Hand-over after the visit to the floor-care brand.

They sell ordinary vacuum cleaners through shops. They have a charging dock in production and a spares service, but no robot. They want a round robot vacuum cleaner that finds its way by a camera on top, for homes where nobody has time to vacuum daily. Volume is 500,000 a year. It sells in the upper middle of the market: it must look and feel good, but at this number every piece and every second on the line counts.

What they need:
- The rigid body is at most 400 mm across and 105 mm high, to get under sofas. Mass is at most 4.5 kg, carried in one hand.
- One run a day of 75 minutes on a charge, at about 0.3 m/s.
- It picks up dust, crumbs and pet hair from hard floors and short carpet, also along skirting boards, and holds at least 0.35 litre.
- It crosses door sills 14 mm high, stays off stairs and touches furniture gently.
- Owners change the battery, the filter and whatever touches the floor themselves, with a cross-head screwdriver at most.

It must use their dock. This feeds 20.5 V at 1.25 A into two flat contacts under the robot, each 16 mm wide with 72 mm between them, 50 mm behind its foremost point and 8 to 9 mm above the floor. The dock calls the robot by a 38 kHz infrared signal.

Use is indoors, at 5 to 35 °C, among dust and hair. IEC 60335-2-2 applies, and IEC 62133 for the cells.

We have our usual means: presses for metal and plastics, a toolroom, painting, printing, welding and assembly lines. Around us are suppliers of castings, turned parts, springs, rubber, foam, extrusions, sheet metal, circuit boards, motors and batteries.

The designer's answer:

**Thirty watts in a round body**

I start from the clock. Four lithium-ion cells of 18 x 65 mm give 14.4 V and 3.4 Ah, or 49 Wh. Over 75 minutes that allows 31 W for everything, even with a fifth lost to age. My budget is 28 W: about 0.4 A for the wheels, 0.6 A for the cleaning head, 0.55 A for the fan, 0.1 A for the side brush and 0.25 A for electronics.

This settles how it cleans. Suction alone, as in a 300 W household cleaner, would empty the pack in 10 minutes. So rollers lift the dirt and a small fan only carries it. I choose two rubber rollers that turn against each other. A bristle roller is the usual alternative, but hair winds into the bristles and has to be cut out.

A flat front would reach corners better. At the 400 mm limit, though, its corners stand 283 mm from the centre, so it needs a 566 mm circle to turn. A round body with its wheels on the cross diameter turns in its own outline. I make it 354 mm across at the bumper's foot and let a soft side brush fetch the dirt from the skirting. Its bristles reach some 45 mm past the bumper.

The head lies between the wheels, the bin behind it, the battery and a caster ahead. The pack (270 g, 70 mm ahead of the axle) and the wheel motors (148 g, 62 mm ahead) make 28,000 g mm. They hold the nose down against 200 g of dirt 120 mm behind (24,000 g mm). With the pack at the rear, a full bin would lift the nose.

**Over a 14 mm sill**

The underside is 9 mm above the floor, so the nose has to ride up. The bumper's lower strip, the bottom plate's bevel and the cheeks of the caster's fork are ramps, one after the other. The strip's lip stands 16.2 mm high.

Then the wheels arrive. A 72 mm wheel against a 14 mm edge has a lever of 28.5 mm (√(36² − 22²)). At 20 N a wheel that takes 0.57 N m. It also needs a grip of 1.3 times the load, which plain rubber doesn't give, so the tyre has two staggered rows of lugs to hook on the edge. A 50 mm wheel would need 2.0.

With the sill under the head, the rollers rise by 7.5 mm and then lift the body by 6.5 mm. The wheels must follow, so each sits on a sprung arm that drops 30 mm. The arm swings about its own motor's axis, which keeps the motor in its place and its leads short.

Each wheel has a brushed 385 motor and three gear stages of 12 to 48 teeth, 64:1. Two stages of 8:1 would be simpler, but a 96-tooth wheel of module 0.8 is 77 mm across, larger than the tyre. At 0.3 m/s the wheel turns at 80 rpm and the motor at 5,100, against 9,500 free at 12 V. I count on 0.4 N m lasting and 0.84 N m at a 1.8 A limit. A limit of 1.4 A would give 0.65 N m, too little for a sill while the head drags. On the flat, 10 N of drag takes 0.18 N m a wheel. At 0.84 N m the last teeth carry 44 N (0.84/0.0192), about 33 MPa on 5.5 mm of face. Acetal runs against nylon in all three stages, and the axle turns in an oil-soaked bronze bush.

**Hair, air and a floating head**

One 390 motor drives both rollers at 6.9:1, through two idlers that reverse the rear one. At 1,300 rpm the 31 mm rollers wipe at 2.1 m/s. I estimate 0.05 N m on carpet for both together, against 0.06 N m lasting. The head hangs on four 30 mm links and rests on its rollers, so it follows the floor from 2.5 mm below to 7.5 mm above. At the idle end, each roller's steel axle runs in an acetal cap.

The fan could sit in the chassis, but then the clean side needs a second sealed joint to the bin. I put it in the bin, so only the inlet has to seal against the robot, and accept two sprung contacts for its current. A 56 mm impeller at 10,000 rpm has a tip speed of 29 m/s. I estimate 600 Pa shut and 4 l/s free. That flow takes about 4 W (1.2 x 0.004 x 29²), or 0.004 N m of the motor's 0.006 N m. The duct from filter to fan is only 46 x 6.4 mm, to stay low. At 4 l/s the air runs at 14 m/s there, which costs about 110 Pa.

The side brush has a 370 motor and 13.3:1. Three tufts dragging 0.1 N each at 78 mm need 0.023 N m, and 0.03 N m is there.

**Stairs, chairs and the way home**

Six infrared sensors look down. The front pair is 144 mm ahead of the axle. The caster rolls 127 mm ahead, so the robot must stop within 17 mm to keep it on the floor. From 0.3 m/s that takes at least 2.6 m/s², or 0.18 N m a wheel (3.9 x 2.6 x 0.036/2). The bumper gives 4 mm on two sprung levers. Stopping in that distance from full speed would mean 44 N on average, and from 0.1 m/s only 5 N. So six proximity sensors slow the robot first. They measure distance by the light's time of flight, as sensors that go by brightness miss a dark chair leg. The dock's signal comes from any side, so its receiver sits in a small turret, the highest point at 91 mm.

The handle folds flat. Three ribs run from hinge to hinge. At 38 N they see about 16 MPa, even if they carry the weight alone, and PC-ABS yields at about 50 MPa.

**One robot a minute**

Half a million a year is about one a minute, day and night. Most of the pieces we make are therefore injection moulded. PC-ABS takes the body, in V0 grade for chassis, inner cover, bottom plate and battery door. Acetal takes most of what slides, and polycarbonate what light passes. Broad walls are 3.2 mm, inner ones 2.5 mm and ribs 1.4 to 2 mm. Faces lean 1 degree, deep hidden ones 0.6. Contacts are stamped and plated, the foam seals die cut and the inlet's lip pressed in rubber. Motors, pack, pins, screws, filter and sensors are bought.

Some mould halves shut on each other at only 0.6 to 1 degree, on the bin, its release, the corner guards and the wheel housings. They need hardened inserts. I accept that for narrow seams.

Leads end in keyed plugs at the main board's edges, and plugs that fit each other's sockets have the same pin-out. Head and wheel modules carry plugs that mate as they are pushed home. The head's leads have slack for its travel, and those of fan and side brush have loops, so that they can be plugged in before the inner cover closes.

The chassis takes sensors, contacts and levers, then the boards and their guard. The inner cover, handle, buttons, panel and bumper follow from above. Brush drive, wheel modules, head, caster, bottom plate and battery go in from below. The bin slides in from behind before the inner cover goes on, and the top plate snaps on at the end. For service, the rollers come out behind a latched guard, the filter by a tab, the caster by a pull, the side brush with one screw and the battery with four. Under the bottom plate, three screws hold a wheel module.

**Against the brief**

- Size: met, 354 mm across and 91 mm high.
- Mass: met, 3.9 kg by my budget. It lifts by one handle.
- 75 minutes: met by my budget on hard floor, at 105 minutes with a new pack (49 Wh/28 W) and 84 with a fifth lost. Cells of 2.6 Ah cost less, but last 80 minutes when new and miss it once they have lost 7%. On carpet I expect the rollers to take about 0.8 A, not 0.6 A, which leaves 95 minutes (49 Wh/31 W) and 76 with a fifth lost. The wheels pull harder on carpet too, which these figures leave out, so a worn pack may miss it there, and the draw is to be measured first.
- 0.3 m/s: met; the wheels can do 130 rpm, or 0.49 m/s.
- Dirt: met by volume, 0.39 litre below the filter (121 cm² by 32 mm). How much of it fills before the inlet clogs is to be tested.
- 14 mm sill: to be tested. The torque is there by my sum: with 10 N of drag from the head the climb takes 0.68 N m (0.57 + 5 x 0.022) of 0.84 N m. The teeth are still to be tested at 33 MPa. The grip is unproven, and the drag brings what it needs from 1.3 to 2.3 (18.9 N along the tread, 8.3 N into it). If the lugs don't hook on, they must be deeper or the wheels larger, as less drag alone still leaves 1.3. While the wheels take more than 1.4 A, the controller makes the rollers give up 0.8 A (2 x 0.4), which keeps all motors together at 5.9 A (3.6 + 1.3 + 0.7 + 0.3). With 0.25 A for the electronics that makes 6.15 A, over the 6 A that the pack's plug is rated for, so both of the rollers' limits, 2.1 A and 1.3 A, must come down by 0.2 A before release.
- Dock: met for the contacts' size and place. Its 25.6 W (20.5 x 1.25) covers the charger's 16.8 W (16.8 V at 1 A) and 3.6 W for the electronics. Homing, and charging with so little weight on the nose, are to be tested. With a full bin, the dock's contacts lift the nose if they press with more than 1.5 N in all. We must ask the brand for their force; if it is higher, the nose needs more weight. The contacts are 16 mm wide, 72 mm apart, 50 mm back and 8.6 mm up.
- Owner's service: met with a cross-head screwdriver.
- Pick-up, stairs, temperature and both standards: to be tested.
- Gentle touch: to be tested. To slow from 0.3 to 0.1 m/s at 1 m/s² the robot needs 40 mm ((0.3² − 0.1²)/2), and the proximity sensors see about 90 mm ahead of the bumper. Whether they do so on dark legs, and also catch thin legs between them, is to be tested. A leg that they miss gets the full 44 N.
- Cost: not costed.
- 500,000 a year: not shown. The moulds' cavities and the line's seconds for each robot are to be worked out before tools are ordered.

The weakest spot is the nose. With a full bin I estimate only 1.5 N on the caster, so the controller holds starts to 1 m/s². At about 1.3 m/s² the nose would lift.

Three trials come next:

1. Proximity sensors: they hold up the release until they have been tried on dark and thin legs.
2. Sill: it holds up the release until the teeth and the climb itself have passed.
3. Pack: the draw on carpet is to be measured before the cells are ordered.

design.py (build123d, millimetres) builds the pieces and their assembly, and ends with product, the parts list, where each made piece names the folder of its shop programs. Its other words: bodies: what moves as one, the first standing still; joins: how the copies of a body hold; joints: a tree, each at 0 in the pose drawn; stops: copies that meet at the end of a range; loops: pins that close a linkage; couples: gears, screws, belts and cables; followers: pushed along until they touch; rolls: how it runs on the floor; springs: their two ends; cables: drawn only; order: each copy with the way it comes from, and how far; show: about six seconds of the product at work; along: threaded on before the wire is fixed; bends: pressed aside as the other moves; yearly: how many are made in a year; spec: the ratings, loads, sizes and flows of such a product; drives: what moves each axis. Part 1 of 5:

FILE: design.py
"""Round robot vacuum cleaner with a top camera. +x is forward, +y the robot's left, z up from the floor."""

import math
from functools import cache

from build123d import *


# ---------------------------------------------------------------- mouldings in general
SLAB = 3.2  # broad floors and outer walls
WALL = 2.5  # inner walls and housings
THIN = 2.0  # small housings and ribs that carry load
RIB = 1.4
DRAFT = 1.0
DEEP_DRAFT = 0.6  # tall hidden walls
JOURNAL_DRAFT = 0.52
SHUT_OFF = 3  # faces along which the mould's halves slide shut on each other
COVE, THIN_COVE, RIB_COVE = 1.3, 0.9, 0.6  # inside corners: half the wall, and a quarter at the root of a rib
BIG_SCREW, BIG_PILOT, BIG_CLEAR, BIG_BOSS = 2.9, 2.3, 3.4, 6.0  # ST2.9 thread formers
SMALL_SCREW, SMALL_PILOT, SMALL_CLEAR, SMALL_BOSS = 2.2, 1.75, 2.7, 4.6  # ST2.2 thread formers
SUNK_HEAD = 4.4  # ISO 7050 ST2.2

# ---------------------------------------------------------------- rim: bumper, corner guards, bin release
RIM_Z, RIM_IN, RIM_CREASE, RIM_FOOT = 84.5, 158, 168.5, 75.5
REAR_R = 172.7  # guards and bin, under the rim's chamfer
SEAM_Z = 65.5  # between the rim and the bin
GUARD_FOOT, GUARD_BEVEL = 12.5, 2.5
SEAM_STEP = 0.4  # the bin's seam runs on along the guards as a step, which the mould draws
GUARD_END = [(4, 145), (-21, 181)]  # slanted cut that faces the bumper
RELEASE_END = [(-140, 30), (-176, 54.5)]  # slanted cut beside the bin release
GUARD_SCREWS_R, GUARD_SCREWS = 164.9, (102, 128, 155)
BUMPER_R, BUMPER_IN, BUMPER_CREASE, BUMPER_Z = 175, 159, 170.3, 84
BUMPER_FLARE, BUMPER_FOOT, BUMPER_INSIDE = 177, 17.5, 171.2
BUMPER_END = [(13, 145), (-12.5, 181)]  # at the top; below it the ends lean as the mould's shut-off
BUMPER_TRAVEL = 4
BAND_Z, BAND_T = (36, 68), 1.4
EYE_ANGLES, EYE_Z = (11, 33, 55), 46  # proximity sensors behind the band
DOCK_EYE_Z, DOCK_EYE_W, DOCK_EYE_H = 59, 16, 8  # the docking receivers behind the band
STRIP_FOOT, STRIP_STEP, STRIP_SEAT, STRIP_LIP = 13, 15.5, 15.8, 16.2  # its underside is a ramp that rides up a sill of 16
STRIP_IN, STRIP_TAB_IN, STRIP_TABS = 167.5, 160, (0, 36, 58)  # it clears the cliff sensors by more than the bumper's travel
STRIP_SCREWS_R, STRIP_SCREWS = 173.9, (7, 21, 43, 65, 87)
TURRET_X, TURRET_D, TURRET_Z, TURRET_CAP = 161.5, 20.5, 91, 1.8
TURRET_SCREWS, TURRET_HEADS, TURRET_GRIP, BEACON_D = 5.8, 79.6, 1.5, 5  # the screws end below the receiver's eye

# ---------------------------------------------------------------- top
COVER_Z = 78  # top of the inner cover's deck
COVER_UNDER = COVER_Z - SLAB
TOP_UNDER = 79.6  # underside of plate and panel
PLATE_R, PLATE_CROWN, PLATE_EDGE = 151.5, 84.5, 82.5
PLATE_HOOKS = [(110, 92), (-54, 131), (-124, 72)]
HOOK_W, HOOK_T, HOOK_Z, HOOK_BARB = 8, 1.4, 72, 0.6
SCALLOP_X, SCALLOP_W, SCALLOP_EDGE_W = -142, 54, 76
PANEL_Z, PANEL_REAR, PANEL_FRONT, PANEL_W, PANEL_CORNER = 81.6, -67.5, 94.5, 134.4, 48
DISH_W, PLATE_BLEND, PANEL_BEVEL = 12, 1.2, 0.8
HUMP_Z, SCOOP_X, SCOOP_W, SCOOP_SLOPE = 85, 30, 120, 3.7
WINDOW_X, WINDOW_Z, WINDOW_TILT, WINDOW_L, WINDOW_W, WINDOW_T = -12, 75.8, 10, 39, 48, 1.2
SHROUD_DEPTH, CAMERA_TILT, LENS_D = 9, 45, 11
LENS_AT = (-43.5, 0, 74.6)
BUTTON_X, BUTTON_Z, MAIN_BUTTON_D, SIDE_BUTTON_D, SIDE_BUTTON_Y = 59.5, 82.6, 34, 13, 36.6
HANDLE_X, HANDLE_W, HANDLE_R, HANDLE_Z, HANDLE_FOOT, HANDLE_NOTCH = 110, 131, 153, 82.3, 76, 14.5
HANDLE_PIVOT = (134.5, 72.8)
HANDLE_BEAMS, HANDLE_BEAM_Z = (115, 121, 127), 70
INDICATOR_X, LIGHT_X, LIGHT_PIPE = 85, 65.5, 3  # where the lights show through the tinted panel; their LEDs; the pipes' section
INDICATORS = {"bin full": (-12, -25), "battery": (0, -15), "fault": (12, 15), "radio": (28, 26)}  # y of the light, y of its LED

# ---------------------------------------------------------------- chassis and inner cover
CHASSIS_R, CHASSIS_SKIRT, CHASSIS_RIM = 162.7, 15.8, 51
CHASSIS_IN = CHASSIS_R - SLAB
FLOOR_Z, DECK_UNDER, DECK_T = 19, 52.5, 3.5
FLOOR_TOP, DECK_Z, EAR_Z = FLOOR_Z + SLAB, DECK_UNDER + DECK_T, FLOOR_Z - WALL
HEAD_BAY = (-72, 43.5, 105)  # rear, front, half width
WELL = (46, 93.5, 70)  # the battery's well, likewise
COVER_R, COVER_REAR_R, COVER_GATE_Y, COVER_POST = 163.5, 167.8, 166.4, 72
DECK_POSTS = [(34, 96), (12, 78), (-14, 99), (-48, 78), (-62, 98), (87, 69.4)]
CORNER_POST, HANDLE_POST = (-82, 123.5), (118, 30)
CORNER_RIBS, CORNER_RIB_Z = [(-74, 120.5), (-90, 120.5)], 49  # from the bin's guides out to the rim
BIN_RIBS = (-104, -92, -80, -68, -56, -44, -32, -20, -8, 8, 20, 32, 44, 108)  # over the bin
BIN_CROSS_RIBS = [(-94, 116), (-104, 108), (-114, 96), (-132, 60)]  # place, half length
BUMPER_TABS, BUMPER_STOPS = (27, 50), (0, 44)  # they let the bumper give straight back, or 40 degrees to either side
BUMPER_TAB_R, BUMPER_TAB_W = BUMPER_IN + THIN + 0.1, 12
CENTRING_ANGLE, CENTRING_PLAY = 45, 0.3  # two ribs under the bumper's rim slide along the front tabs and bring it back to the middle
TUB_FLOOR, TUB_BLEND = 54, 8  # of the handle's recess
CLIFFS = [(153, 20), (159.5, 71), (153.5, 112)]  # radius, angle
CLIFF_L, CLIFF_NOSE, CLIFF_W, CLIFF_Z = 20, 16, 7, (14, 28)
CLIFF_SOCKET, TRACKER_SOCKET, SENSOR_SOCKET_H = (-1.6, 2.9, 6), (0, 4.5, 13.8), 4.3  # offset, depth, width: each stands up through its pocket's roof
NOSE_SOCKET_ANGLE, NOSE_SOCKET_W = 4.3, 15.9  # in the rim, for the bumper's lead
LEDGE_R = 169  # the bin's ledges reach behind its centre of mass
EYE_W, EYE_H = 14, 10
TRACKER, TRACKER_D, TRACKER_Z = (106, 90), 24, (12, 28)
SPEAKER, SPEAKER_D, SPEAKER_H = (125.5, 74.5), 20, 4
LEVER_PIVOT, LEVER_ARM, LEVER_TAIL, LEVER_Z, LEVER_T = (140, 30), 28, 14, 45, 3.5
LEVER_ANCHOR_X, LEVER_SPRING_Z, SLOT_SWITCH = 106, 42, (118, 56.9, 41.5)
LEVER_FLAG, SLOT_SWITCH_PEG = 11.3, 8.5  # the flag breaks the beam after 1.5 of the bumper's travel

# ---------------------------------------------------------------- underside
BOTTOM_Z, BOTTOM_T, BOTTOM_BEVEL, BOTTOM_R, BOTTOM_RISE = 9, 2.8, 140, 155.5, 3.9
BOTTOM_SCREW, DOOR_SCREW, DOOR_REAR_SCREW, CUP_DEPTH, CUP_FLOOR = (-61, 125), (104, 57), (47.3, 77.6), 2.6, 1.8
BATTERY_TOP = 47.2
BATTERY_STOP_Y, BATTERY_STOP_L, BATTERY_PLAY = 48, 38, 0.2  # two ribs in the well's roof stop the pack before it overbends its leaves
LEAF_T, LEAF_W, LEAF_FOOT, LEAF_ARM, LEAF_TIP, LEAF_ANGLE, LEAF_R = 0.3, 6, 4, 10, 6, 27, 1.2
BATTERY_LEAVES = [(54, 24), (65, 24)]
PAD_X, PAD_Y, PAD_L, PAD_W, PAD_T, PAD_STEP, PAD_TAB, PAD_R = 127, 44, 19, 16, 0.46, 5.5, 8, 0.5
PAD_Z = BOTTOM_Z - 0.4
CASTER_X, CASTER_D, CASTER_TRAIL, CASTER_ROLLER, CASTER_W = 132, 39, 5.5, 21, 16
CASTER_ROOF, CASTER_HUB, CASTER_SPLIT, CASTER_NECK, STEM_D, STEM_NECK_D, STEM_NECK_L = 33, 24.5, 41, 48.5, 5.6, 5, 2.5
CASTER_SLOT = 1.8  # between the socket's fingers, at their tips

# ---------------------------------------------------------------- boards
BOARD = (-66, 80, 66)  # rear, front, half width
BOARD_Z, BOARD_T = 57.5, 1.6
BOARD_TOP = BOARD_Z + BOARD_T
BOARD_SCREWS = [(-60, 60), (-60, -60), (5, 48), (5, -48), (74, 60), (74, -60), (45, 18), (45, -18), (5, 0)]
SWITCH_TOP = BOARD_TOP + 5
BUTTON_TRAVEL, BUTTON_PLAY, BUTTON_WELL = 0.25, 0.3, 0.5  # the switch's stroke; room over the flange; the recess under it
BUFFER_T = 2.5  # soft, between stem and switch: it passes on 20 N at most until the flange lands
GUARD_Z, GUARD_T = 70, 2
CAMERA_BOARD, CAMERA_BOARD_Z, CAMERA_BOARD_T = (-62, -8, 44), BOARD_TOP + 3, 1.2
CAMERA_SCREWS, HEADER_AT = [(-58, 22), (-58, -22), (-12, 22), (-12, -22)], (-16, 0)
CAMERA_L, CAMERA_BASE, CAMERA_SOCKET_X, MOUNT_PEGS = 9, 12, -36, [(-52, 5), (-52, -5)]
HEADER_NETS = ["+5V", "+5V", "GND", "GND", "TO_CAMERA", "FROM_CAMERA", "RESET", "BOOT", "GND", "GND"]
SOCKETS = {  # JST PH, and XH for the battery, at the main board's edges: ways, the bearing of the mouth, the place along that edge
    "battery": (6, 0, 0), "turret": (5, 0, 22), "dock": (4, 0, -24), "left front": (8, 0, 43), "right front": (8, 0, -43),
    "tracker": (7, 90, 59), "left wheel": (6, 90, 40), "head": (9, 90, 17), "speaker": (3, 90, -4), "fan": (2, 90, -19), "left side": (5, 90, -36),
    "brush": (2, -90, 60), "right wheel": (6, -90, 40), "right side": (5, -90, -36)}  # plugs that fit each other's sockets have the same pin-out
WHEEL_PLUG, HEAD_PLUG, PLUG_L, PLUG_W, SHELF_Z = (62, 80), (34.5, 81), 13, 6.4, 50  # the modules' connectors mate as they are pushed home
SOCKET_PITCH, BATTERY_PITCH, SOCKET_H, SOCKET_DEPTH, PLUG_OUT = 2, 2.5, 5.5, 7, 1.5

# ---------------------------------------------------------------- gearing, as (module, teeth, profile shift)
BACKLASH = 0.07  # off each tooth
PIN_D, KNURL = 3, 0.09  # a straight knurl stands 0.2 over its pin as rolled, and is drawn as it has sunk into its seat
MOTOR_PINION = (0.6, 12, 0.3)
FIRST_WHEEL = (0.6, 48, -0.3)
SECOND_PINION, SECOND_WHEEL = (0.7, 12, 0.3), (0.7, 48, -0.3)
THIRD_PINION, AXLE_WHEEL = (0.8, 12, 0.3), (0.8, 48, -0.3)
HEAD_PINION, ROLLER_WHEEL, IDLER = (0.8, 14, 0), (0.8, 24, 0), (0.8, 17, 0)
BRUSH_PINION, BRUSH_FIRST = (0.5, 12, 0.3), (0.5, 48, -0.3)
BRUSH_SECOND, BRUSH_WHEEL = (0.6, 12, 0.3), (0.6, 40, -0.3)
CASE_FLOOR, CASE_TOP, CASE_LID = 2, 12.7, 1.8  # heights in a gear case, from the motor's face
LOW_GEARS, HIGH_GEARS = (2.4, 7.9), (8.3, 12.3)
CAN_D, CAN_L, CAN_BOSS, CAN_SHAFT, CAN_SCREWS = 27.7, 37.8, 10, 2.3, 8  # size 385 can motor, two M2.5 holes
SMALL_CAN_D, SMALL_CAN_L, SMALL_CAN_BOSS, SMALL_CAN_SHAFT, SMALL_CAN_SCREWS = 24.4, 30.8, 6.4, 2, 8.5  # size 370 can motor, two M2.5 holes
FAN_CAN_L, ROLLER_CAN_L = 26, 46.5  # sizes 355 and 390, with the face of a 385

# ---------------------------------------------------------------- wheel modules
WHEEL_D, WHEEL_W, TRACK, RIM_D, LUGS, LUG_H, TYRE_KEY = 72, 15, 235, 58, 18, 2.4, 0.9
AXLE = (0, WHEEL_D / 2)
ARM_PIVOT, ARM_Y, ARM_DROP = (61.7, 30), 126, 28
HORN, HORN_R, HORN_PEG = (62, 67), 4, 5
SPRING_PIN, SPRING_Y, SPRING_D = (-30, 67), 134.5, 8
HOUSING = (-40, 80, 108, 143.7)  # rear, front, inner, outer
HOUSING_ROOF, TYRE_STRETCH = 72.6, 1  # stretched over its rim, the tread grows 0.4 in radius
BLISTER, BLISTER_ROOF, BLISTER_T = (15, 128), 74.6, 1.6  # half length, outer side: the roof is raised to 2.2 over the fitted tread
SADDLE_SCREWS, SADDLE_CAP_Z = [(44.7, 117.5), (78.15, 103)], 13.9
WHEEL_SCREWS = [(-47, 114), (-46.5, 136), (84, 93)]
DROP_SWITCH = (34.3, 123.8, 63.5)  # between its holes; the horn closes it over the last 4 degrees of the drop
DROP_T, DROP_HINGE, DROP_LEVER, DROP_FREE = 5.8, (-5.6, 5.6), 12, 19  # its thickness, and its lever's hinge, length and free angle
DROP_HOLES, DROP_TERMINALS = 6.5, 5.08  # the 13 mm microswitch's pitches
AXLE_D, AXLE_HEX, BUSH = 7.85, 6.6, (8, 12, 8)  # the nylon journal has room to swell in its bush
ENCODER_Z, ENCODER_D, ENCODER_T, ENCODER_BORE, ENCODER_WIRES_R = -CAN_L - 2.5, 25, 1.2, 4, 9.4

# ---------------------------------------------------------------- cleaning head
FRONT_ROLLER, REAR_ROLLER, HEAD_MOTOR = (-6, 15.5), (-38, 15.5), (25, 26.5)
ROLLER_D, TUBE_D, TUBE_BORE, ROLLER_Y, ROLLER_L, VANES, VANE_LEAN, CHEVRON = 31, 23, 18.6, -79.5, 166, 6, 45, 7
ROLLER_AXLE_D, ROLLER_AXLE_L, ROLLER_PLUG, PEG_SQUARE, PEG_HEX, ROLLER_TILT = 7.938, 172, 8, 6, 6.5, 5.2  # the axle is 5/16 inch bar
CAGE_RIGHT, CAGE_LEFT, CAGE_FOOT, CAGE_TOP, CAGE_REAR, CAGE_T = -83.6, 97.6, 7, 41, -57.6, 2.5
CAGE_GATE_X = CAGE_REAR + 1.6
SPOUT, SPOUT_Z = (-74.5, -70, 38.5), 23  # end, right, left
FLANGE_Z, FLANGE_W, FLANGE_T = (12, 52), 3.5, 1.7  # round the spout's mouth; it covers the bin's inlet over the head's whole travel
SEAL_T, SEAL_FLARE, SEAL_REACH = 1, 3, 5.7  # a soft lip in the dirt door that stays on the flange over the play of the bin's catch
INLET_Z = (24.5, 44.3)  # the bin's sill lies just below the spout's floor
CASE_SCREWS, BIN_EYE, DIRT_SENSOR = [(-47, 36), (-6, 36)], (-68.9, 33.3), (-28, 20)
LINK_L, LINK_T, LINK_EYE, HEAD_LIFT, HEAD_DROP = 30, 3.6, 9, 7.5, 2.5  # as drawn the rollers carry the head on the floor
AXLE_GROOVE, CAP_LIP_D, CAP_FINGER = (7.3, 4.1, 5.9), 7.7, 2.5  # diameter, from, to: the bearing cap's two fingers click into it with 10 N
GEAR_JOURNAL_TOP, GEAR_RECESS_D = 5.9, 14.2  # the roller gears' bearings reach in under their teeth
LINK_PEGS, LINK_PEG_D = [(-5, 28), (-46, 28)], 4
FRAME_IN, FRAME_TOP, HEAD_SCREWS = 102, 50, [(36, 30), (-66, 89)]
ROLLER_GUARD_Z, GUARD_HINGE, GUARD_OPEN, LATCH_Y, LATCH_W, LATCH_Z = 4, (17.5, 10), 110, (-77.5, 70), 8, 21
LATCH_T, LATCH_X, LATCH_BARB, LATCH_TAB, LATCH_TAB_Z, KEEPER_Z = 1.2, CAGE_REAR - 2, 1.5, 7.9, 14.3, 17.5

# ---------------------------------------------------------------- side brush
BRUSH, BRUSH_R, BRUSH_ANGLE = (98, -106), 78, 12
BRUSH_HUB_D, BRUSH_ARM_R, BRUSH_ARM_Z, BRUSH_ARM_W, BRUSH_ARM_T, TUFT_D = 27, 49, 5.9, 5, 3.6, 2.2
BRUSH_KNEE, BRUSH_DROOP = 38, 14  # from here the arm points down: free, the bristles would end 4 below the floor
BRUSH_DRIVE_ANGLE, BRUSH_LOBE, BRUSH_CASE_H, BRUSH_CUP_Z, BRUSH_HEX = 50, 30, 10.8, 10.5, 5
BRUSH_MOUNTS = [(98.5, -77.5), (133.5, -72)]

# ---------------------------------------------------------------- bin and fan
BIN_W, BIN_FRONT, BIN_FOOT, BIN_TOP, BIN_STEP_Y, BIN_RIM = 236, -75, 11, SEAM_Z - 0.2, 104, 1.8
GRILLE_Y, GRILLE_Z, GRILLE_SLOTS, GRILLE_PITCH, GRILLE_GAP = (69, 113), 22, 7, 4.4, 2.2
LID_Z, LID_T, DIVIDER_Y, PLENUM_TOP = 55.4, 2.6, 48, 63.4
LID_SCREWS = [(-80.2, -108.2), (-80.2, 108.2), (-153, -51), (-150, 59)]
DIRT_DOOR_Y, DIRT_HINGE, DIRT_DOOR_T = (-100, 44), (-78.5, 52.5), 2.2
FILTER, FILTER_T = (-143, -85, -72, 38), 11
FILTER_HINGE = (-80, 62.6)
FOAM_W, FOAM_GAP, FOAM_CORNER, FILTER_CORNER = 2.8, 2, 1.2, 1.6  # the seals of filter and doors, squeezed by 29%
FAN, IMPELLER_D, FAN_INLET, SCROLL_D, SCROLL_Z, BLADES = (-109.3, 82.3), 56, 24, 63.6, 42, 11  # tips at 29 m/s: 600 Pa shut, 4 l/s free
DUCT_FLOOR, PLEATS = 57, 20  # the duct from filter to fan is 46 x 6.4
SCROLL_SCREWS = [(-136, 57), (-88.5, 110)]
BIN_PADS_X, BIN_PADS = -85, (68, 95)
RELEASE_X, RELEASE_POSTS, RELEASE_TRAVEL, CATCH_X, CATCH_PLAY = -164, 22, 2.5, -146, 1.2

# ================================================================ sketches and features
def polar(r, angle, about=(0, 0)):
    return about[0] + r * math.cos(math.radians(angle)), about[1] + r * math.sin(math.radians(angle))


def both(points):
    """The points, and their images on the robot's right."""
    return [(x, side * y) for x, y in points for side in (1, -1)]


def either(angles):
    return sorted({side * a for a in angles for side in (1, -1)})


def slope(height, draft=DRAFT):
    return height * math.tan(math.radians(draft))


def meet(a, ra, b, rb, side=1):
    """The point ra from a and rb from b, on the left (1) or right (-1) of the line from a to b."""
    d = math.dist(a, b)
    return polar(ra, math.degrees(math.atan2(b[1] - a[1], b[0] - a[0]) + side * math.acos((ra * ra + d * d - rb * rb) / (2 * ra * d))), a)


def bearing(a, b):
    return math.degrees(math.atan2(b[1] - a[1], b[0] - a[0]))


def rect(x0, x1, y0, y1, r=0, rear=0):
    """r rounds the corners; rear, if given, those at the lower x."""
    with BuildSketch() as outline:
        with Locations(((x0 + x1) / 2, (y0 + y1) / 2)):
            Rectangle(abs(x1 - x0), abs(y1 - y0))
        if rear or r:
            fillet(outline.vertices().group_by(Axis.X)[0], rear or r)
        if r:
            fillet(outline.vertices().group_by(Axis.X)[-1], r)
    return outline.sketch


def disc(d, *places):
    with BuildSketch() as outline:
        with Locations(*(places or [(0, 0)])):
            Circle(d / 2)
    return outline.sketch


def poly(*points):
    area = sum(a[0] * b[1] - b[0] * a[1] for a, b in zip(points, points[1:] + points[:1]))
    with BuildSketch() as outline:
        Polygon(*(points if area > 0 else points[::-1]), align=None)
    return outline.sketch


def flats(across, corners):
    with BuildSketch() as outline:
        RegularPolygon(across / 2, corners, major_radius=False)
    return outline.sketch


def radial(r0, r1, width, angle):
    return rect(r0, r1, -width / 2, width / 2).rotate(Axis.Z, angle)


def sector(r0, r1, a0, a1):
    return (disc(2 * r1) - disc(2 * r0)) & poly((0, 0), *[polar(2 * r1, a0 + (a1 - a0) * k / 4) for k in range(5)])


def belt(*circles):
    """The outline of a belt round circles (x, y, r), which are listed counter-clockwise."""
    pairs = list(zip(circles, circles[1:] + circles[:1]))
    ways = [bearing(a, b) - math.degrees(math.acos((a[2] - b[2]) / math.dist(a[:2], b[:2]))) for a, b in pairs]
    with BuildSketch() as outline:
        with BuildLine():
            for (a, b), way, onward in zip(pairs, ways, ways[1:] + ways[:1]):
                Line(polar(a[2], way, a), polar(b[2], way, b))
                CenterArc(b[:2], b[2], way, (onward - way) % 360)
        make_face()
    return outline.sketch


def prism(outline, z0, z1, draft=DRAFT):
    """Solids that have the outline at z0, and narrow by the draft toward z1."""
    solids = []
    for face in [f for o in (outline if isinstance(outline, list) else [outline]) for f in o.faces()]:
        solid = Solid.extrude(face.moved(Pos(0, 0, z0)), (0, 0, z1 - z0))
        sides = [f for f in solid.faces() if abs(f.normal_at().Z) < 0.5]
        solids.append(solid.draft(sides, Plane((0, 0, z0), z_dir=(0, 0, z1 - z0)), draft) if draft else solid)
    return solids


def rod(a, b, d, d_end=None):
    way = Vector(b) - Vector(a)
    place = Plane(a, z_dir=way)
    return Solid.make_cone(d / 2, d_end / 2, way.length, place) if d_end else Solid.make_cylinder(d / 2, way.length, place)


def spun(profile, a0=0, a1=360):
    """A profile of (radius, z), turned about z."""
    face = Face(Wire.make_polygon([(r, 0, z) for r, z in profile]))
    return Solid.revolve(face, a1 - a0, Axis.Z).rotate(Axis.Z, a0)


def across(outline, y0, y1):
    """An outline in (x, z), extruded along y."""
    return Solid.extrude(Plane.XZ.offset(-y0) * outline.face(), (0, y1 - y0, 0))


def blend(*levels, ruled=True):
    """A loft through (outline, z) pairs."""
    return Solid.make_loft([o.face().outer_wire().moved(Pos(0, 0, z)) for o, z in levels], ruled=ruled)


def pad(outline, z0, z1, draft=DRAFT):
    add(prism(outline, z0, z1, draft))


def pocket(outline, mouth, floor, draft=DRAFT):
    add(prism(outline, mouth, floor, draft), mode=Mode.SUBTRACT)


def pierce(outline, z0, z1):
    pocket(outline, z0, z1, 0)


def cut(*solids):
    add(list(solids), mode=Mode.SUBTRACT)


def bosses(places, d, root, tip, draft=DRAFT):
    """d is the diameter at the tip."""
    add([rod((*p, root), (*p, tip), d + 2 * slope(abs(tip - root), draft), d) for p in places])


def holes(places, d, z0, z1, draft=0):
    """d is the diameter at z1; with draft the hole widens toward its mouth at z0."""
    cut(*[rod((*p, z0), (*p, z1), d + 2 * slope(abs(z1 - z0), draft), d if draft else None) for p in places])


def pilots(places, d, mouth, floor):
    """Cored holes with a lead-in, for thread-forming screws and pins."""
    way = math.copysign(1, floor - mouth)
    profile = [(0, mouth), (d / 2 + 0.3, mouth), (d / 2, mouth + 0.3 * way), (d / 2, floor), (0, floor)]
    cut(*[spun(profile).moved(Pos(*p)) for p in places])


def countersinks(places, top, floor, mouth=None):
    """For ST2.2 heads that lie at top, and behind a mouth if they are sunk deeper."""
    way, r = math.copysign(1, floor - top), SUNK_HEAD / 2
    profile = [(0, floor), (1.2, floor), (1.2, top + way * (r - 1.2)), (r, top)] + ([(r + 0.1, mouth), (0, mouth)] if mouth else [(0, top)])
    cut(*[spun(profile).moved(Pos(*p)) for p in places])


def cove(r, *picks):
    """Rounds the inside corners that any of the picks takes."""
    beside, corners = {}, []
    for face in faces():
        for edge in face.edges():
            if edge in beside and any(pick(edge) for pick in picks):
                middle = edge @ 0.5
                if face.normal_at(middle).cross(beside[edge].normal_at(middle)).dot(edge % 0.5) < -0.5:
                    corners.append(edge)
            beside[edge] = face
    fillet(corners, r)


def within(edge, outline):
    x, y, _ = edge @ 0.5
    return outline is None or any(face.is_inside((x, y)) for face in outline.faces())


def level(z, outline=None):
    """Picks the edges at this height, within the outline if there is one."""
    return lambda edge: all(abs((edge @ t).Z - z) < 0.01 for t in (0, 0.5, 1)) and within(edge, outline)


def upright(least, outline=None):
    """Picks the edges that rise by more than this, likewise."""
    return lambda edge: abs((edge @ 1).Z - (edge @ 0).Z) > least and within(edge, outline)


def other_hand(part):
    with BuildPart() as mirrored:
        add(mirror(part, Plane.XZ, mode=Mode.PRIVATE))
    return mirrored.part


# ================================================================ bumper
def behind_bumper():
    """All that lies behind its slanted ends."""
    (x0, y0), (x1, y1) = BUMPER_END
    return prism(poly((x0, y0), (x1, y1), (-200, y1), (-200, -y1), (x1, -y1), (x0, -y0)), BUMPER_Z, STRIP_FOOT, -SHUT_OFF)[0]


def band_r(z):
    return BUMPER_R + slope(sum(BAND_Z) / 2 - z, DEEP_DRAFT)


def eye_window(angle):
    """A sensor's window through the bumper, along the side core that forms it."""
    side = math.copysign(90, angle) if abs(angle) > 45 else 0
    place = Pos(*polar(BUMPER_INSIDE, angle)) * Rot(0, 0, side)
    return Solid.make_box(24, EYE_W, EYE_H + 4, Plane((-10, -EYE_W / 2, EYE_Z - EYE_H / 2 - 2))).moved(place)


def dock_window():
    return Solid.make_box(24, DOCK_EYE_W, DOCK_EYE_H, Plane((BUMPER_INSIDE - 10, -DOCK_EYE_W / 2, DOCK_EYE_Z - DOCK_EYE_H / 2)))


STRIP_PLACES = [polar(STRIP_SCREWS_R, a) for a in either(STRIP_SCREWS)]
TURRET_PLACES = both([(TURRET_X, TURRET_SCREWS)])
BUMPER_UNDER = BUMPER_Z - WALL


def bumper_skin():
    """From the lip over the top and down to the foot, with the band's recess."""
    low, high = BAND_Z
    return [(BUMPER_IN, COVER_Z + 0.2), (BUMPER_IN + 0.2, BUMPER_Z), (BUMPER_CREASE, BUMPER_Z - 0.4), (band_r(76.5), 76.5), (band_r(high), high),
            (band_r(high) - BAND_T - 0.1, high), (band_r(low) - BAND_T - 0.1, low), (band_r(low), low), (BUMPER_FLARE - 0.1, 20), (BUMPER_FLARE, BUMPER_FOOT)]


def centring_rib(side):
    """From the lip to the outer wall, outboard of the inner cover's front tab."""
    tab = side * BUMPER_TABS[0]
    root = polar(BUMPER_TAB_W / 2 + CENTRING_PLAY + RIB / 2, tab + side * 90, polar(BUMPER_TAB_R, tab))
    return radial(-THIN / 2, BUMPER_INSIDE - BUMPER_TAB_R, RIB, side * CENTRING_ANGLE).moved(Pos(*root))


def make_bumper():
    low, lip = BAND_Z[0], COVER_Z + 0.2
    with BuildPart() as bumper:
        add(spun(bumper_skin() + [(BUMPER_FLARE - WALL, BUMPER_FOOT), (BUMPER_INSIDE + 0.2, low), (BUMPER_INSIDE - 0.3, 76), (BUMPER_CREASE - 1.7, BUMPER_UNDER),
                                  (BUMPER_IN + THIN + 0.1, BUMPER_UNDER), (BUMPER_IN + THIN, lip)], -95, 95))
        cove(COVE, level(BUMPER_UNDER, disc(2 * BUMPER_R) - disc(2 * COVER_R)))  # the lip's root stays square for the inner cover's tabs
        pad([centring_rib(side) for side in (1, -1)], BUMPER_UNDER, lip)
        cut(behind_bumper())
        pad([radial(171.8, 174.8, SMALL_BOSS, a) for a in either(STRIP_SCREWS)], BUMPER_FOOT, low - 1, -DEEP_DRAFT)
        pilots(STRIP_PLACES, SMALL_PILOT, BUMPER_FOOT, BUMPER_FOOT + 10)
        cut(dock_window(), *[eye_window(a) for a in either(EYE_ANGLES)])
        pocket(rect(150, 165, -10, 10), lip, BUMPER_UNDER, 3)  # the lip stops at the turret
        pad(disc(TURRET_D - 1, (TURRET_X, 0)), BUMPER_UNDER, BUMPER_Z + 0.3, 5)  # the turret's seat
        bosses(TURRET_PLACES, 6.6, BUMPER_UNDER + 0.5, TURRET_HEADS)
        holes(TURRET_PLACES, SMALL_CLEAR, TURRET_HEADS, TURRET_Z)
        holes(TURRET_PLACES, 4.35, TURRET_Z, TURRET_HEADS + TURRET_GRIP, DRAFT)
        holes([(TURRET_X, 0)], BEACON_D + 0.1, TURRET_HEADS, TURRET_Z)  # the receiver goes in from below, with its lead
    return bumper.part


def make_sensor_band():
    low, high = BAND_Z[0] + 0.1, BAND_Z[1] - 0.1
    with BuildPart() as band:
        add(spun([(band_r(low) - BAND_T, low), (band_r(low), low), (band_r(high), high), (band_r(high) - BAND_T, high)], -95, 95))
        cut(behind_bumper())
    return band.part


def make_bumper_strip():
    with BuildPart() as strip:
        add(spun([(STRIP_IN, STRIP_STEP), (STRIP_IN + 2, STRIP_STEP), (STRIP_IN + 3.5, BUMPER_FOOT), (BUMPER_FLARE, BUMPER_FOOT), (BUMPER_FLARE - 0.1, STRIP_LIP),
                  (STRIP_IN + 1.5, STRIP_FOOT), (STRIP_IN + 0.1, STRIP_FOOT)], -95, 95))
        cut(behind_bumper())
        pad([radial(STRIP_TAB_IN, STRIP_IN + 1, 10, a) for a in either(STRIP_TABS)], STRIP_STEP, STRIP_FOOT)  # these reach under the chassis
        countersinks(STRIP_PLACES, STRIP_SEAT, BUMPER_FOOT, STRIP_FOOT)
        pocket(rect(BUMPER_FLARE - 3, BUMPER_FLARE - 0.6, -4, 4), BUMPER_FOOT, BUMPER_FOOT - 0.6)  # clear of the bumper's gate
    return strip.part


TURRET_FOOT, TURRET_NECK = BUMPER_Z + 0.3, TURRET_Z - TURRET_CAP


def make_turret_lens():
    r = TURRET_D / 2
    with BuildPart() as lens:
        add(spun([(3.4, TURRET_FOOT), (r - 2.2, TURRET_FOOT), (r - 2.1, TURRET_FOOT + 1), (r - 0.1, TURRET_FOOT + 3), (r, TURRET_NECK), (r - 1.6, TURRET_NECK),
                  (r - 3.4, TURRET_FOOT + 2), (3.4, TURRET_FOOT + 2)]))  # the cone turns light from all round onto the receiver
        bosses(both([(0, TURRET_SCREWS)]), 4.2, TURRET_FOOT + 0.5, TURRET_HEADS + TURRET_GRIP)
        pilots(both([(0, TURRET_SCREWS)]), SMALL_PILOT + 0.1, TURRET_HEADS + TURRET_GRIP, TURRET_NECK)
    return lens.part


def make_turret_cap():
    with BuildPart() as cap:
        pad(disc(TURRET_D), TURRET_NECK, TURRET_Z, 3)
        fillet(cap.edges().group_by(Axis.Z)[-1], 0.6)
        pad(sector(7.2, 8, -40, 40) + sector(7.2, 8, 140, 220), TURRET_NECK, TURRET_NECK - 0.8)  # centres it in the lens
    return cap.part


# ================================================================ rear rim
def rim_profile(foot, lip):
    out = REAR_R + slope(RIM_FOOT - foot, DEEP_DRAFT)
    return [(RIM_IN, lip), (RIM_IN + 0.2, RIM_Z), (RIM_CREASE, RIM_Z - 0.4), (REAR_R, RIM_FOOT), (out, foot), (out - SLAB, foot), (REAR_R - SLAB, RIM_FOOT - 0.5),
            (RIM_CREASE - 1.5, RIM_Z - WALL - 0.2), (RIM_IN + THIN + 0.3, RIM_Z - WALL - 0.2), (RIM_IN + THIN + 0.1, lip)]


def release_outline(gap):
    (x0, y0), (x1, y1) = RELEASE_END
    return poly((x0, y0 + gap), (x1, y1 + gap), (x1, -y1 - gap), (x0, -y0 - gap))


GUARD_PLACES = [polar(GUARD_SCREWS_R, a) for a in GUARD_SCREWS]


def guard_profile():
    """The rim's, with the seam and a bevelled foot."""
    profile, seam = rim_profile(GUARD_FOOT, COVER_Z), SEAM_Z + 0.2
    r = lambda z: REAR_R + slope(RIM_FOOT - z, DEEP_DRAFT)
    knee = GUARD_FOOT + GUARD_BEVEL
    profile[4:5] = [(r(seam), seam), (r(seam) + SEAM_STEP, seam - SEAM_STEP), (r(knee) + SEAM_STEP, knee), (r(knee) - 0.6, GUARD_FOOT)]
    return profile


@cache
def make_left_guard():
    (x0, y0), (x1, y1) = GUARD_END
    with BuildPart() as guard:
        add(spun(guard_profile(), 88, 170))
        pocket(poly((x0, y0), (x1, y1), (20, y1), (20, y0)), RIM_Z, GUARD_FOOT, -DEEP_DRAFT)
        pocket(release_outline(0.7), RIM_Z, GUARD_FOOT, -DEEP_DRAFT)
        pocket(rect(-180, -100, 0, BIN_W / 2 + 1.2), GUARD_FOOT, SEAM_Z + 0.2, DEEP_DRAFT)  # the bin's opening
        cut(across(poly((-10, 30), (-10, 0), (-45, 0)), 160, 180))
        bosses(GUARD_PLACES, SMALL_BOSS, RIM_Z - 2, COVER_Z)
        pilots(GUARD_PLACES, SMALL_PILOT, COVER_Z, RIM_Z - 1.4)
    return guard.part


def make_right_guard():
    return other_hand(make_left_guard())


# ================================================================ top plate, panel, camera, buttons, handle
def panel_outline(grow, front=PANEL_FRONT, corner=0):
    return rect(PANEL_REAR - grow, front, -PANEL_W / 2 - grow, PANEL_W / 2 + grow, corner, PANEL_CORNER + grow)


def dome(drop, foot):
    with BuildPart() as solid:
        with BuildSketch(Plane.XZ):
            with BuildLine():
                TangentArc((0, PLATE_CROWN - drop), (PLATE_R - 0.1, PLATE_EDGE - drop), tangent=(1, 0))
                Polyline((PLATE_R - 0.1, PLATE_EDGE - drop), (PLATE_R, foot), (0, foot), (0, PLATE_CROWN - drop))
            make_face()
        revolve(axis=Axis.Z)
    return solid.part


def make_top_plate():
    dish = lambda grow: panel_outline(grow, PANEL_FRONT + 2 + grow, 1 + grow)
    slot = rect(PANEL_FRONT, 160, -HANDLE_W / 2 - 3, HANDLE_W / 2 + 3)
    with BuildPart() as plate:
        add(dome(0, TOP_UNDER))
        fillet(plate.edges().filter_by(GeomType.CIRCLE).filter_by(lambda e: abs(e.radius - PLATE_R + 0.1) < 0.01), PLATE_BLEND)
        cut(dome(SLAB, 70) & prism(disc(260) - panel_outline(DISH_W + 1, 160), TOP_UNDER, PLATE_CROWN, 10)[0])
        cut(blend((dish(-0.5), PANEL_Z - 0.06), (dish(DISH_W / 2), PANEL_Z + 0.6), (dish(DISH_W), PLATE_CROWN + 0.1), ruled=False))
        pierce(panel_outline(0) + slot, 70, 90)
        cut(blend((rect(-165, -PLATE_R + 0.5, -SCALLOP_EDGE_W / 2 + 6, SCALLOP_EDGE_W / 2 - 6, 0.5), TOP_UNDER + 1),
                  (rect(-175, SCALLOP_X + 3, -SCALLOP_EDGE_W / 2 - 6, SCALLOP_EDGE_W / 2 + 6, (SCALLOP_EDGE_W - SCALLOP_W) * 0.8), PLATE_EDGE + 0.9)))  # thumb room at the bin release
        for x, y in both(PLATE_HOOKS):
            out = math.copysign(1, y)
            hook = [(-HOOK_T - 0.15, TOP_UNDER + 0.5), (0, TOP_UNDER + 0.5), (0, HOOK_Z), (HOOK_BARB, HOOK_Z), (HOOK_BARB, HOOK_Z - 0.5), (-0.4, HOOK_Z - 2.5), (-HOOK_T + 0.1, HOOK_Z - 2.5)]
            add(Solid.make_loft([Wire.make_polygon([(x + end * (HOOK_W / 2 - slope(TOP_UNDER - z)), y + out * v, z) for v, z in hook]) for end in (-1, 1)], ruled=True))
    return plate.part


WINDOW_PLACE = Location((WINDOW_X, 0, WINDOW_Z), (0, WINDOW_TILT, 0))


def window_outline(grow, front=None):
    return rect(-WINDOW_L - grow, grow if front is None else front, -WINDOW_W / 2 - grow, WINDOW_W / 2 + grow, max(1.5 + grow / 2, 0.5), 9 + grow)


def panel_form():
    """The panel's top face as a solid: flat at the buttons, with a hump round the camera and a scoop ahead of it."""
    wedge = lambda rear, grow: poly(*[(x, side * (SCOOP_W / 2 + x + grow)) for x, side in ((rear, 1), (rear, -1), (10, -1), (10, 1))])
    with BuildPart() as form:
        pad(rect(-80, 110, -80, 80), 60, PANEL_Z, 0)
        add(blend((rect(PANEL_REAR + 1, SCOOP_X - 1, -PANEL_W / 2 + 1, PANEL_W / 2 - 1, 0, PANEL_CORNER - 1), PANEL_Z), (rect(-57, -36, -32, 32, 0, 15), HUMP_Z)))
        cut(blend((wedge(-45, 0), 0), (wedge(-84, 48), 10)).moved(Location((SCOOP_X, 0, PANEL_Z), (0, -SCOOP_SLOPE, 0))))
        cut(blend((window_outline(0), 0), (window_outline(11, 19), 8)).moved(WINDOW_PLACE))
    return form.part


BUTTON_PLACES, BUTTON_FOOT = both([(BUTTON_X, SIDE_BUTTON_Y)]), COVER_Z + BUTTON_PLAY


def make_panel():
    form = panel_form()
    with BuildPart() as panel:
        add(form)
        cut(form.moved(Pos(0, 0, TOP_UNDER - PANEL_Z)))
        add(prism(panel_outline(-0.2), 70, 90, 0), mode=Mode.INTERSECT)
        cut(*[s.moved(WINDOW_PLACE) for s in prism(window_outline(-2), -3, 0.5, 0)])
        holes([(BUTTON_X, 0)], MAIN_BUTTON_D + 0.8, 70, 90)
        holes(BUTTON_PLACES, SIDE_BUTTON_D + 0.8, 70, 90)
        chamfer([e for e in panel.edges() if abs(e.center().Z - PANEL_Z) < 0.01 and (e.is_closed or e.center().X > PANEL_FRONT - 0.1)], PANEL_BEVEL)
    return panel.part


def make_camera_window():
    with BuildPart() as window:
        pad(window_outline(-0.1), 0, WINDOW_T, 3)
    return window.part


SHROUD_PLACE = WINDOW_PLACE * Pos(0, 0, (TOP_UNDER - PANEL_Z) * math.cos(math.radians(WINDOW_TILT)))


def shroud_floor(grow):
    run = SHROUD_DEPTH / math.tan(math.radians(CAMERA_TILT - WINDOW_TILT))
    return rect(-WINDOW_L + 2 + run - grow, -13 + grow, -10 - grow, 10 + grow, 1 + grow, 3 + grow)


def shroud_room():
    return blend((window_outline(-2), 0), (shroud_floor(0), -SHROUD_DEPTH))


def make_camera_shroud():
    with BuildPart() as shroud:
        pad(window_outline(0.2), 0, -1.2)
        add(blend((window_outline(-1.2), -1.2), (shroud_floor(0.4), -SHROUD_DEPTH - 1.2)))
        cut(shroud_room())
        lens = (SHROUD_PLACE.inverse() * Pos(LENS_AT)).position
        with BuildSketch(Plane.XY.offset(-15)):
            with Locations((lens.X - 0.4, 0)):
                Ellipse(LENS_D / 2 - 0.1, LENS_D / 2 + 0.6)
        extrude(amount=15, mode=Mode.SUBTRACT)
    return shroud.part


def button(d):
    """A translucent cap that is trapped under the panel and lit from below, with a stem that reaches down to its switch."""
    with BuildPart() as cap:
        add(spun([(0, BUTTON_Z), (d / 2 - 0.6, BUTTON_Z), (d / 2 - 0.05, BUTTON_Z - 0.5), (d / 2, TOP_UNDER - BUTTON_PLAY), (d / 2 + 1.5, TOP_UNDER - BUTTON_PLAY), (d / 2 + 1.55, BUTTON_FOOT),
                  (d / 2 - 1.4, BUTTON_FOOT), (d / 2 - 1.5, BUTTON_Z - 1.8), (0, BUTTON_Z - 1.8)]))
        bosses([(0, 0)], 5.4, BUTTON_Z - 1, SWITCH_TOP + BUFFER_T, DEEP_DRAFT)
        holes([(0, 0)], 2.2, SWITCH_TOP + BUFFER_T, BUTTON_Z - 1.8, DEEP_DRAFT)
    return cap.part


def make_button_buffer():
    """Pressed on the switch's plunger and into the button's stem."""
    with BuildPart() as buffer:
        pad(disc(5.4), BUFFER_T, -1)
        pad(disc(2.7), BUFFER_T, BUFFER_T + 2.5, 3)
        pilots([(0, 0)], 3.4, -1, 0)
    return buffer.part


def make_main_button():
    return button(MAIN_BUTTON_D)


def make_side_button():
    return button(SIDE_BUTTON_D)


def handle_outline(inset):
    return (disc(2 * (HANDLE_R - inset)) & rect(HANDLE_X + inset, 160, -HANDLE_W / 2 + inset, HANDLE_W / 2 - inset)) - disc(2 * (HANDLE_NOTCH + inset), (TURRET_X, 0))


def make_handle():
    x, z = HANDLE_PIVOT
    with BuildPart() as handle:
        pad(handle_outline(0), HANDLE_FOOT, HANDLE_Z)
        chamfer(handle.edges().group_by(Axis.Z)[-1], 0.7)
        pocket(handle_outline(THIN), HANDLE_FOOT, HANDLE_Z - WALL)
        pad([rect(at - 0.85, at + 0.85, 1 - HANDLE_W / 2, HANDLE_W / 2 - 1) for at in HANDLE_BEAMS], HANDLE_Z - 1, HANDLE_BEAM_Z, DEEP_DRAFT)
        cove(RIB_COVE, level(HANDLE_Z - WALL))
        pad([rect(HANDLE_X + 1, x + 10, y - RIB / 2, y + RIB / 2) for y in either((20, 42))], HANDLE_Z - 1, HANDLE_FOOT + 0.5)
        for side in (1, -1):  # two lugs for each hinge pin
            lug = disc(7, HANDLE_PIVOT) + poly((x - 3.5, z), (x + 3.5, z), (x + 3.6, HANDLE_Z - 1), (x - 3.6, HANDLE_Z - 1))
            for face in (HANDLE_W / 2 - 0.2, HANDLE_W / 2 - 6):
                add(across(lug, side * 55, side * 70) & prism(rect(0, 200, side * (face - WALL), side * face), HANDLE_Z, 60, DEEP_DRAFT)[0])
            cut(rod((x, side * 56, z), (x, side * 70, z), PIN_D))
    return handle.part


# ================================================================ chassis
def tall_posts(places, root, tip, pilot, depth):
    """Screw posts, cored from the root's side."""
    way = math.copysign(1, tip - root)
    bosses(places, BIG_BOSS, root + way, tip, DEEP_DRAFT)
    holes(places, 3.2, root, tip - way * (depth + 2), DEEP_DRAFT)
    pilots(places, pilot, tip, tip - way * depth)


def cliff_outline(r, angle, grow=0):
    return radial(r - CLIFF_W / 2 - grow, r + CLIFF_W / 2 + grow, CLIFF_L + 2 * grow, angle)

def sensor_socket(sizes, grow=0):
    offset, depth, width = sizes
    return radial(offset - depth / 2 - grow, offset + depth / 2 + grow, width + 2 * grow, 0)


def bin_bay(grow=0):
    return rect(-200, BIN_FRONT + 0.2 + grow, -BIN_W / 2 - 1.2 - grow, BIN_W / 2 + 1.2 + grow)


def plug_window(x, y, turn=0):
    return radial(-PLUG_L / 2 - 0.15, PLUG_L / 2 + 0.15, PLUG_W + 0.5, turn).moved(Pos(x, y))


def socket_brackets():
    x, y = WHEEL_PLUG
    return [rect(x - 10, x + 10, s * (WELL[2] + 1), s * (y + 6)) for s in (1, -1)]


def below_brackets():
    """The room that the mould's core takes under them; its sides lean 3 degrees."""
    return prism(socket_brackets(), DECK_UNDER, FLOOR_Z, -3)


def deck_outline(inset=0):
    rear, front, half = HEAD_BAY
    return rect(rear, front + WALL - inset, -half - WALL + inset, half + WALL - inset) + rect(front, WELL[1] + WALL - inset, -WELL[2] - WALL + inset, WELL[2] + WALL - inset)


def wheel_bay(side):
    rear, front, _, outer = HOUSING
    ys = [(rear - 0.7, HEAD_BAY[2] + WALL), (WELL[0], HEAD_BAY[2] + WALL), (WELL[0], WELL[2] + WALL), (front + 0.7, WELL[2] + WALL), (front + 0.7, outer + 0.5), (rear - 0.7, outer + 0.5)]
    return poly(*[(x, side * y) for x, y in ys]) & disc(2 * CHASSIS_IN)


def housing_reliefs():
    """They take off the corner of a cliff sensor's pocket that stands in each wheel bay."""
    return prism([rect(45, 64, s * 138, s * (HOUSING[3] + 0.5)) for s in (1, -1)], FLOOR_TOP, CLIFF_Z[1] + THIN, -SHUT_OFF - 0.5)


def caster_slots():
    half = CASTER_SLOT / 2
    return prism(rect(CASTER_X - 5, CASTER_X + 5, -half, half) + rect(CASTER_X - half, CASTER_X + half, -5, 5), CASTER_NECK + 0.5, CASTER_SPLIT, SHUT_OFF)[0]


def battery_stops(grow=0):
    x, half, side = (WELL[0] + WELL[1]) / 2, BATTERY_STOP_L / 2 + grow, THIN / 2 + grow
    rib = rect(x - half, x + half, BATTERY_STOP_Y - side, BATTERY_STOP_Y + side, RIB_COVE)
    return rib + rib.moved(Pos(0, -2 * BATTERY_STOP_Y))


CLIFF_PLACES = [(r, side * a) for r, a in CLIFFS for side in (1, -1)]
PAD_SCREW = PAD_W / 2 + PAD_TAB / 2 + 0.3  # from the middle of the pad's face
LEVER_ELBOW = (LEVER_PIVOT[0], LEVER_PIVOT[1] + LEVER_ARM)
BATTERY_HOLE = (88.5, 13)
PAD_HOLE = (PAD_X + 6, PAD_Y - PAD_SCREW + 1)
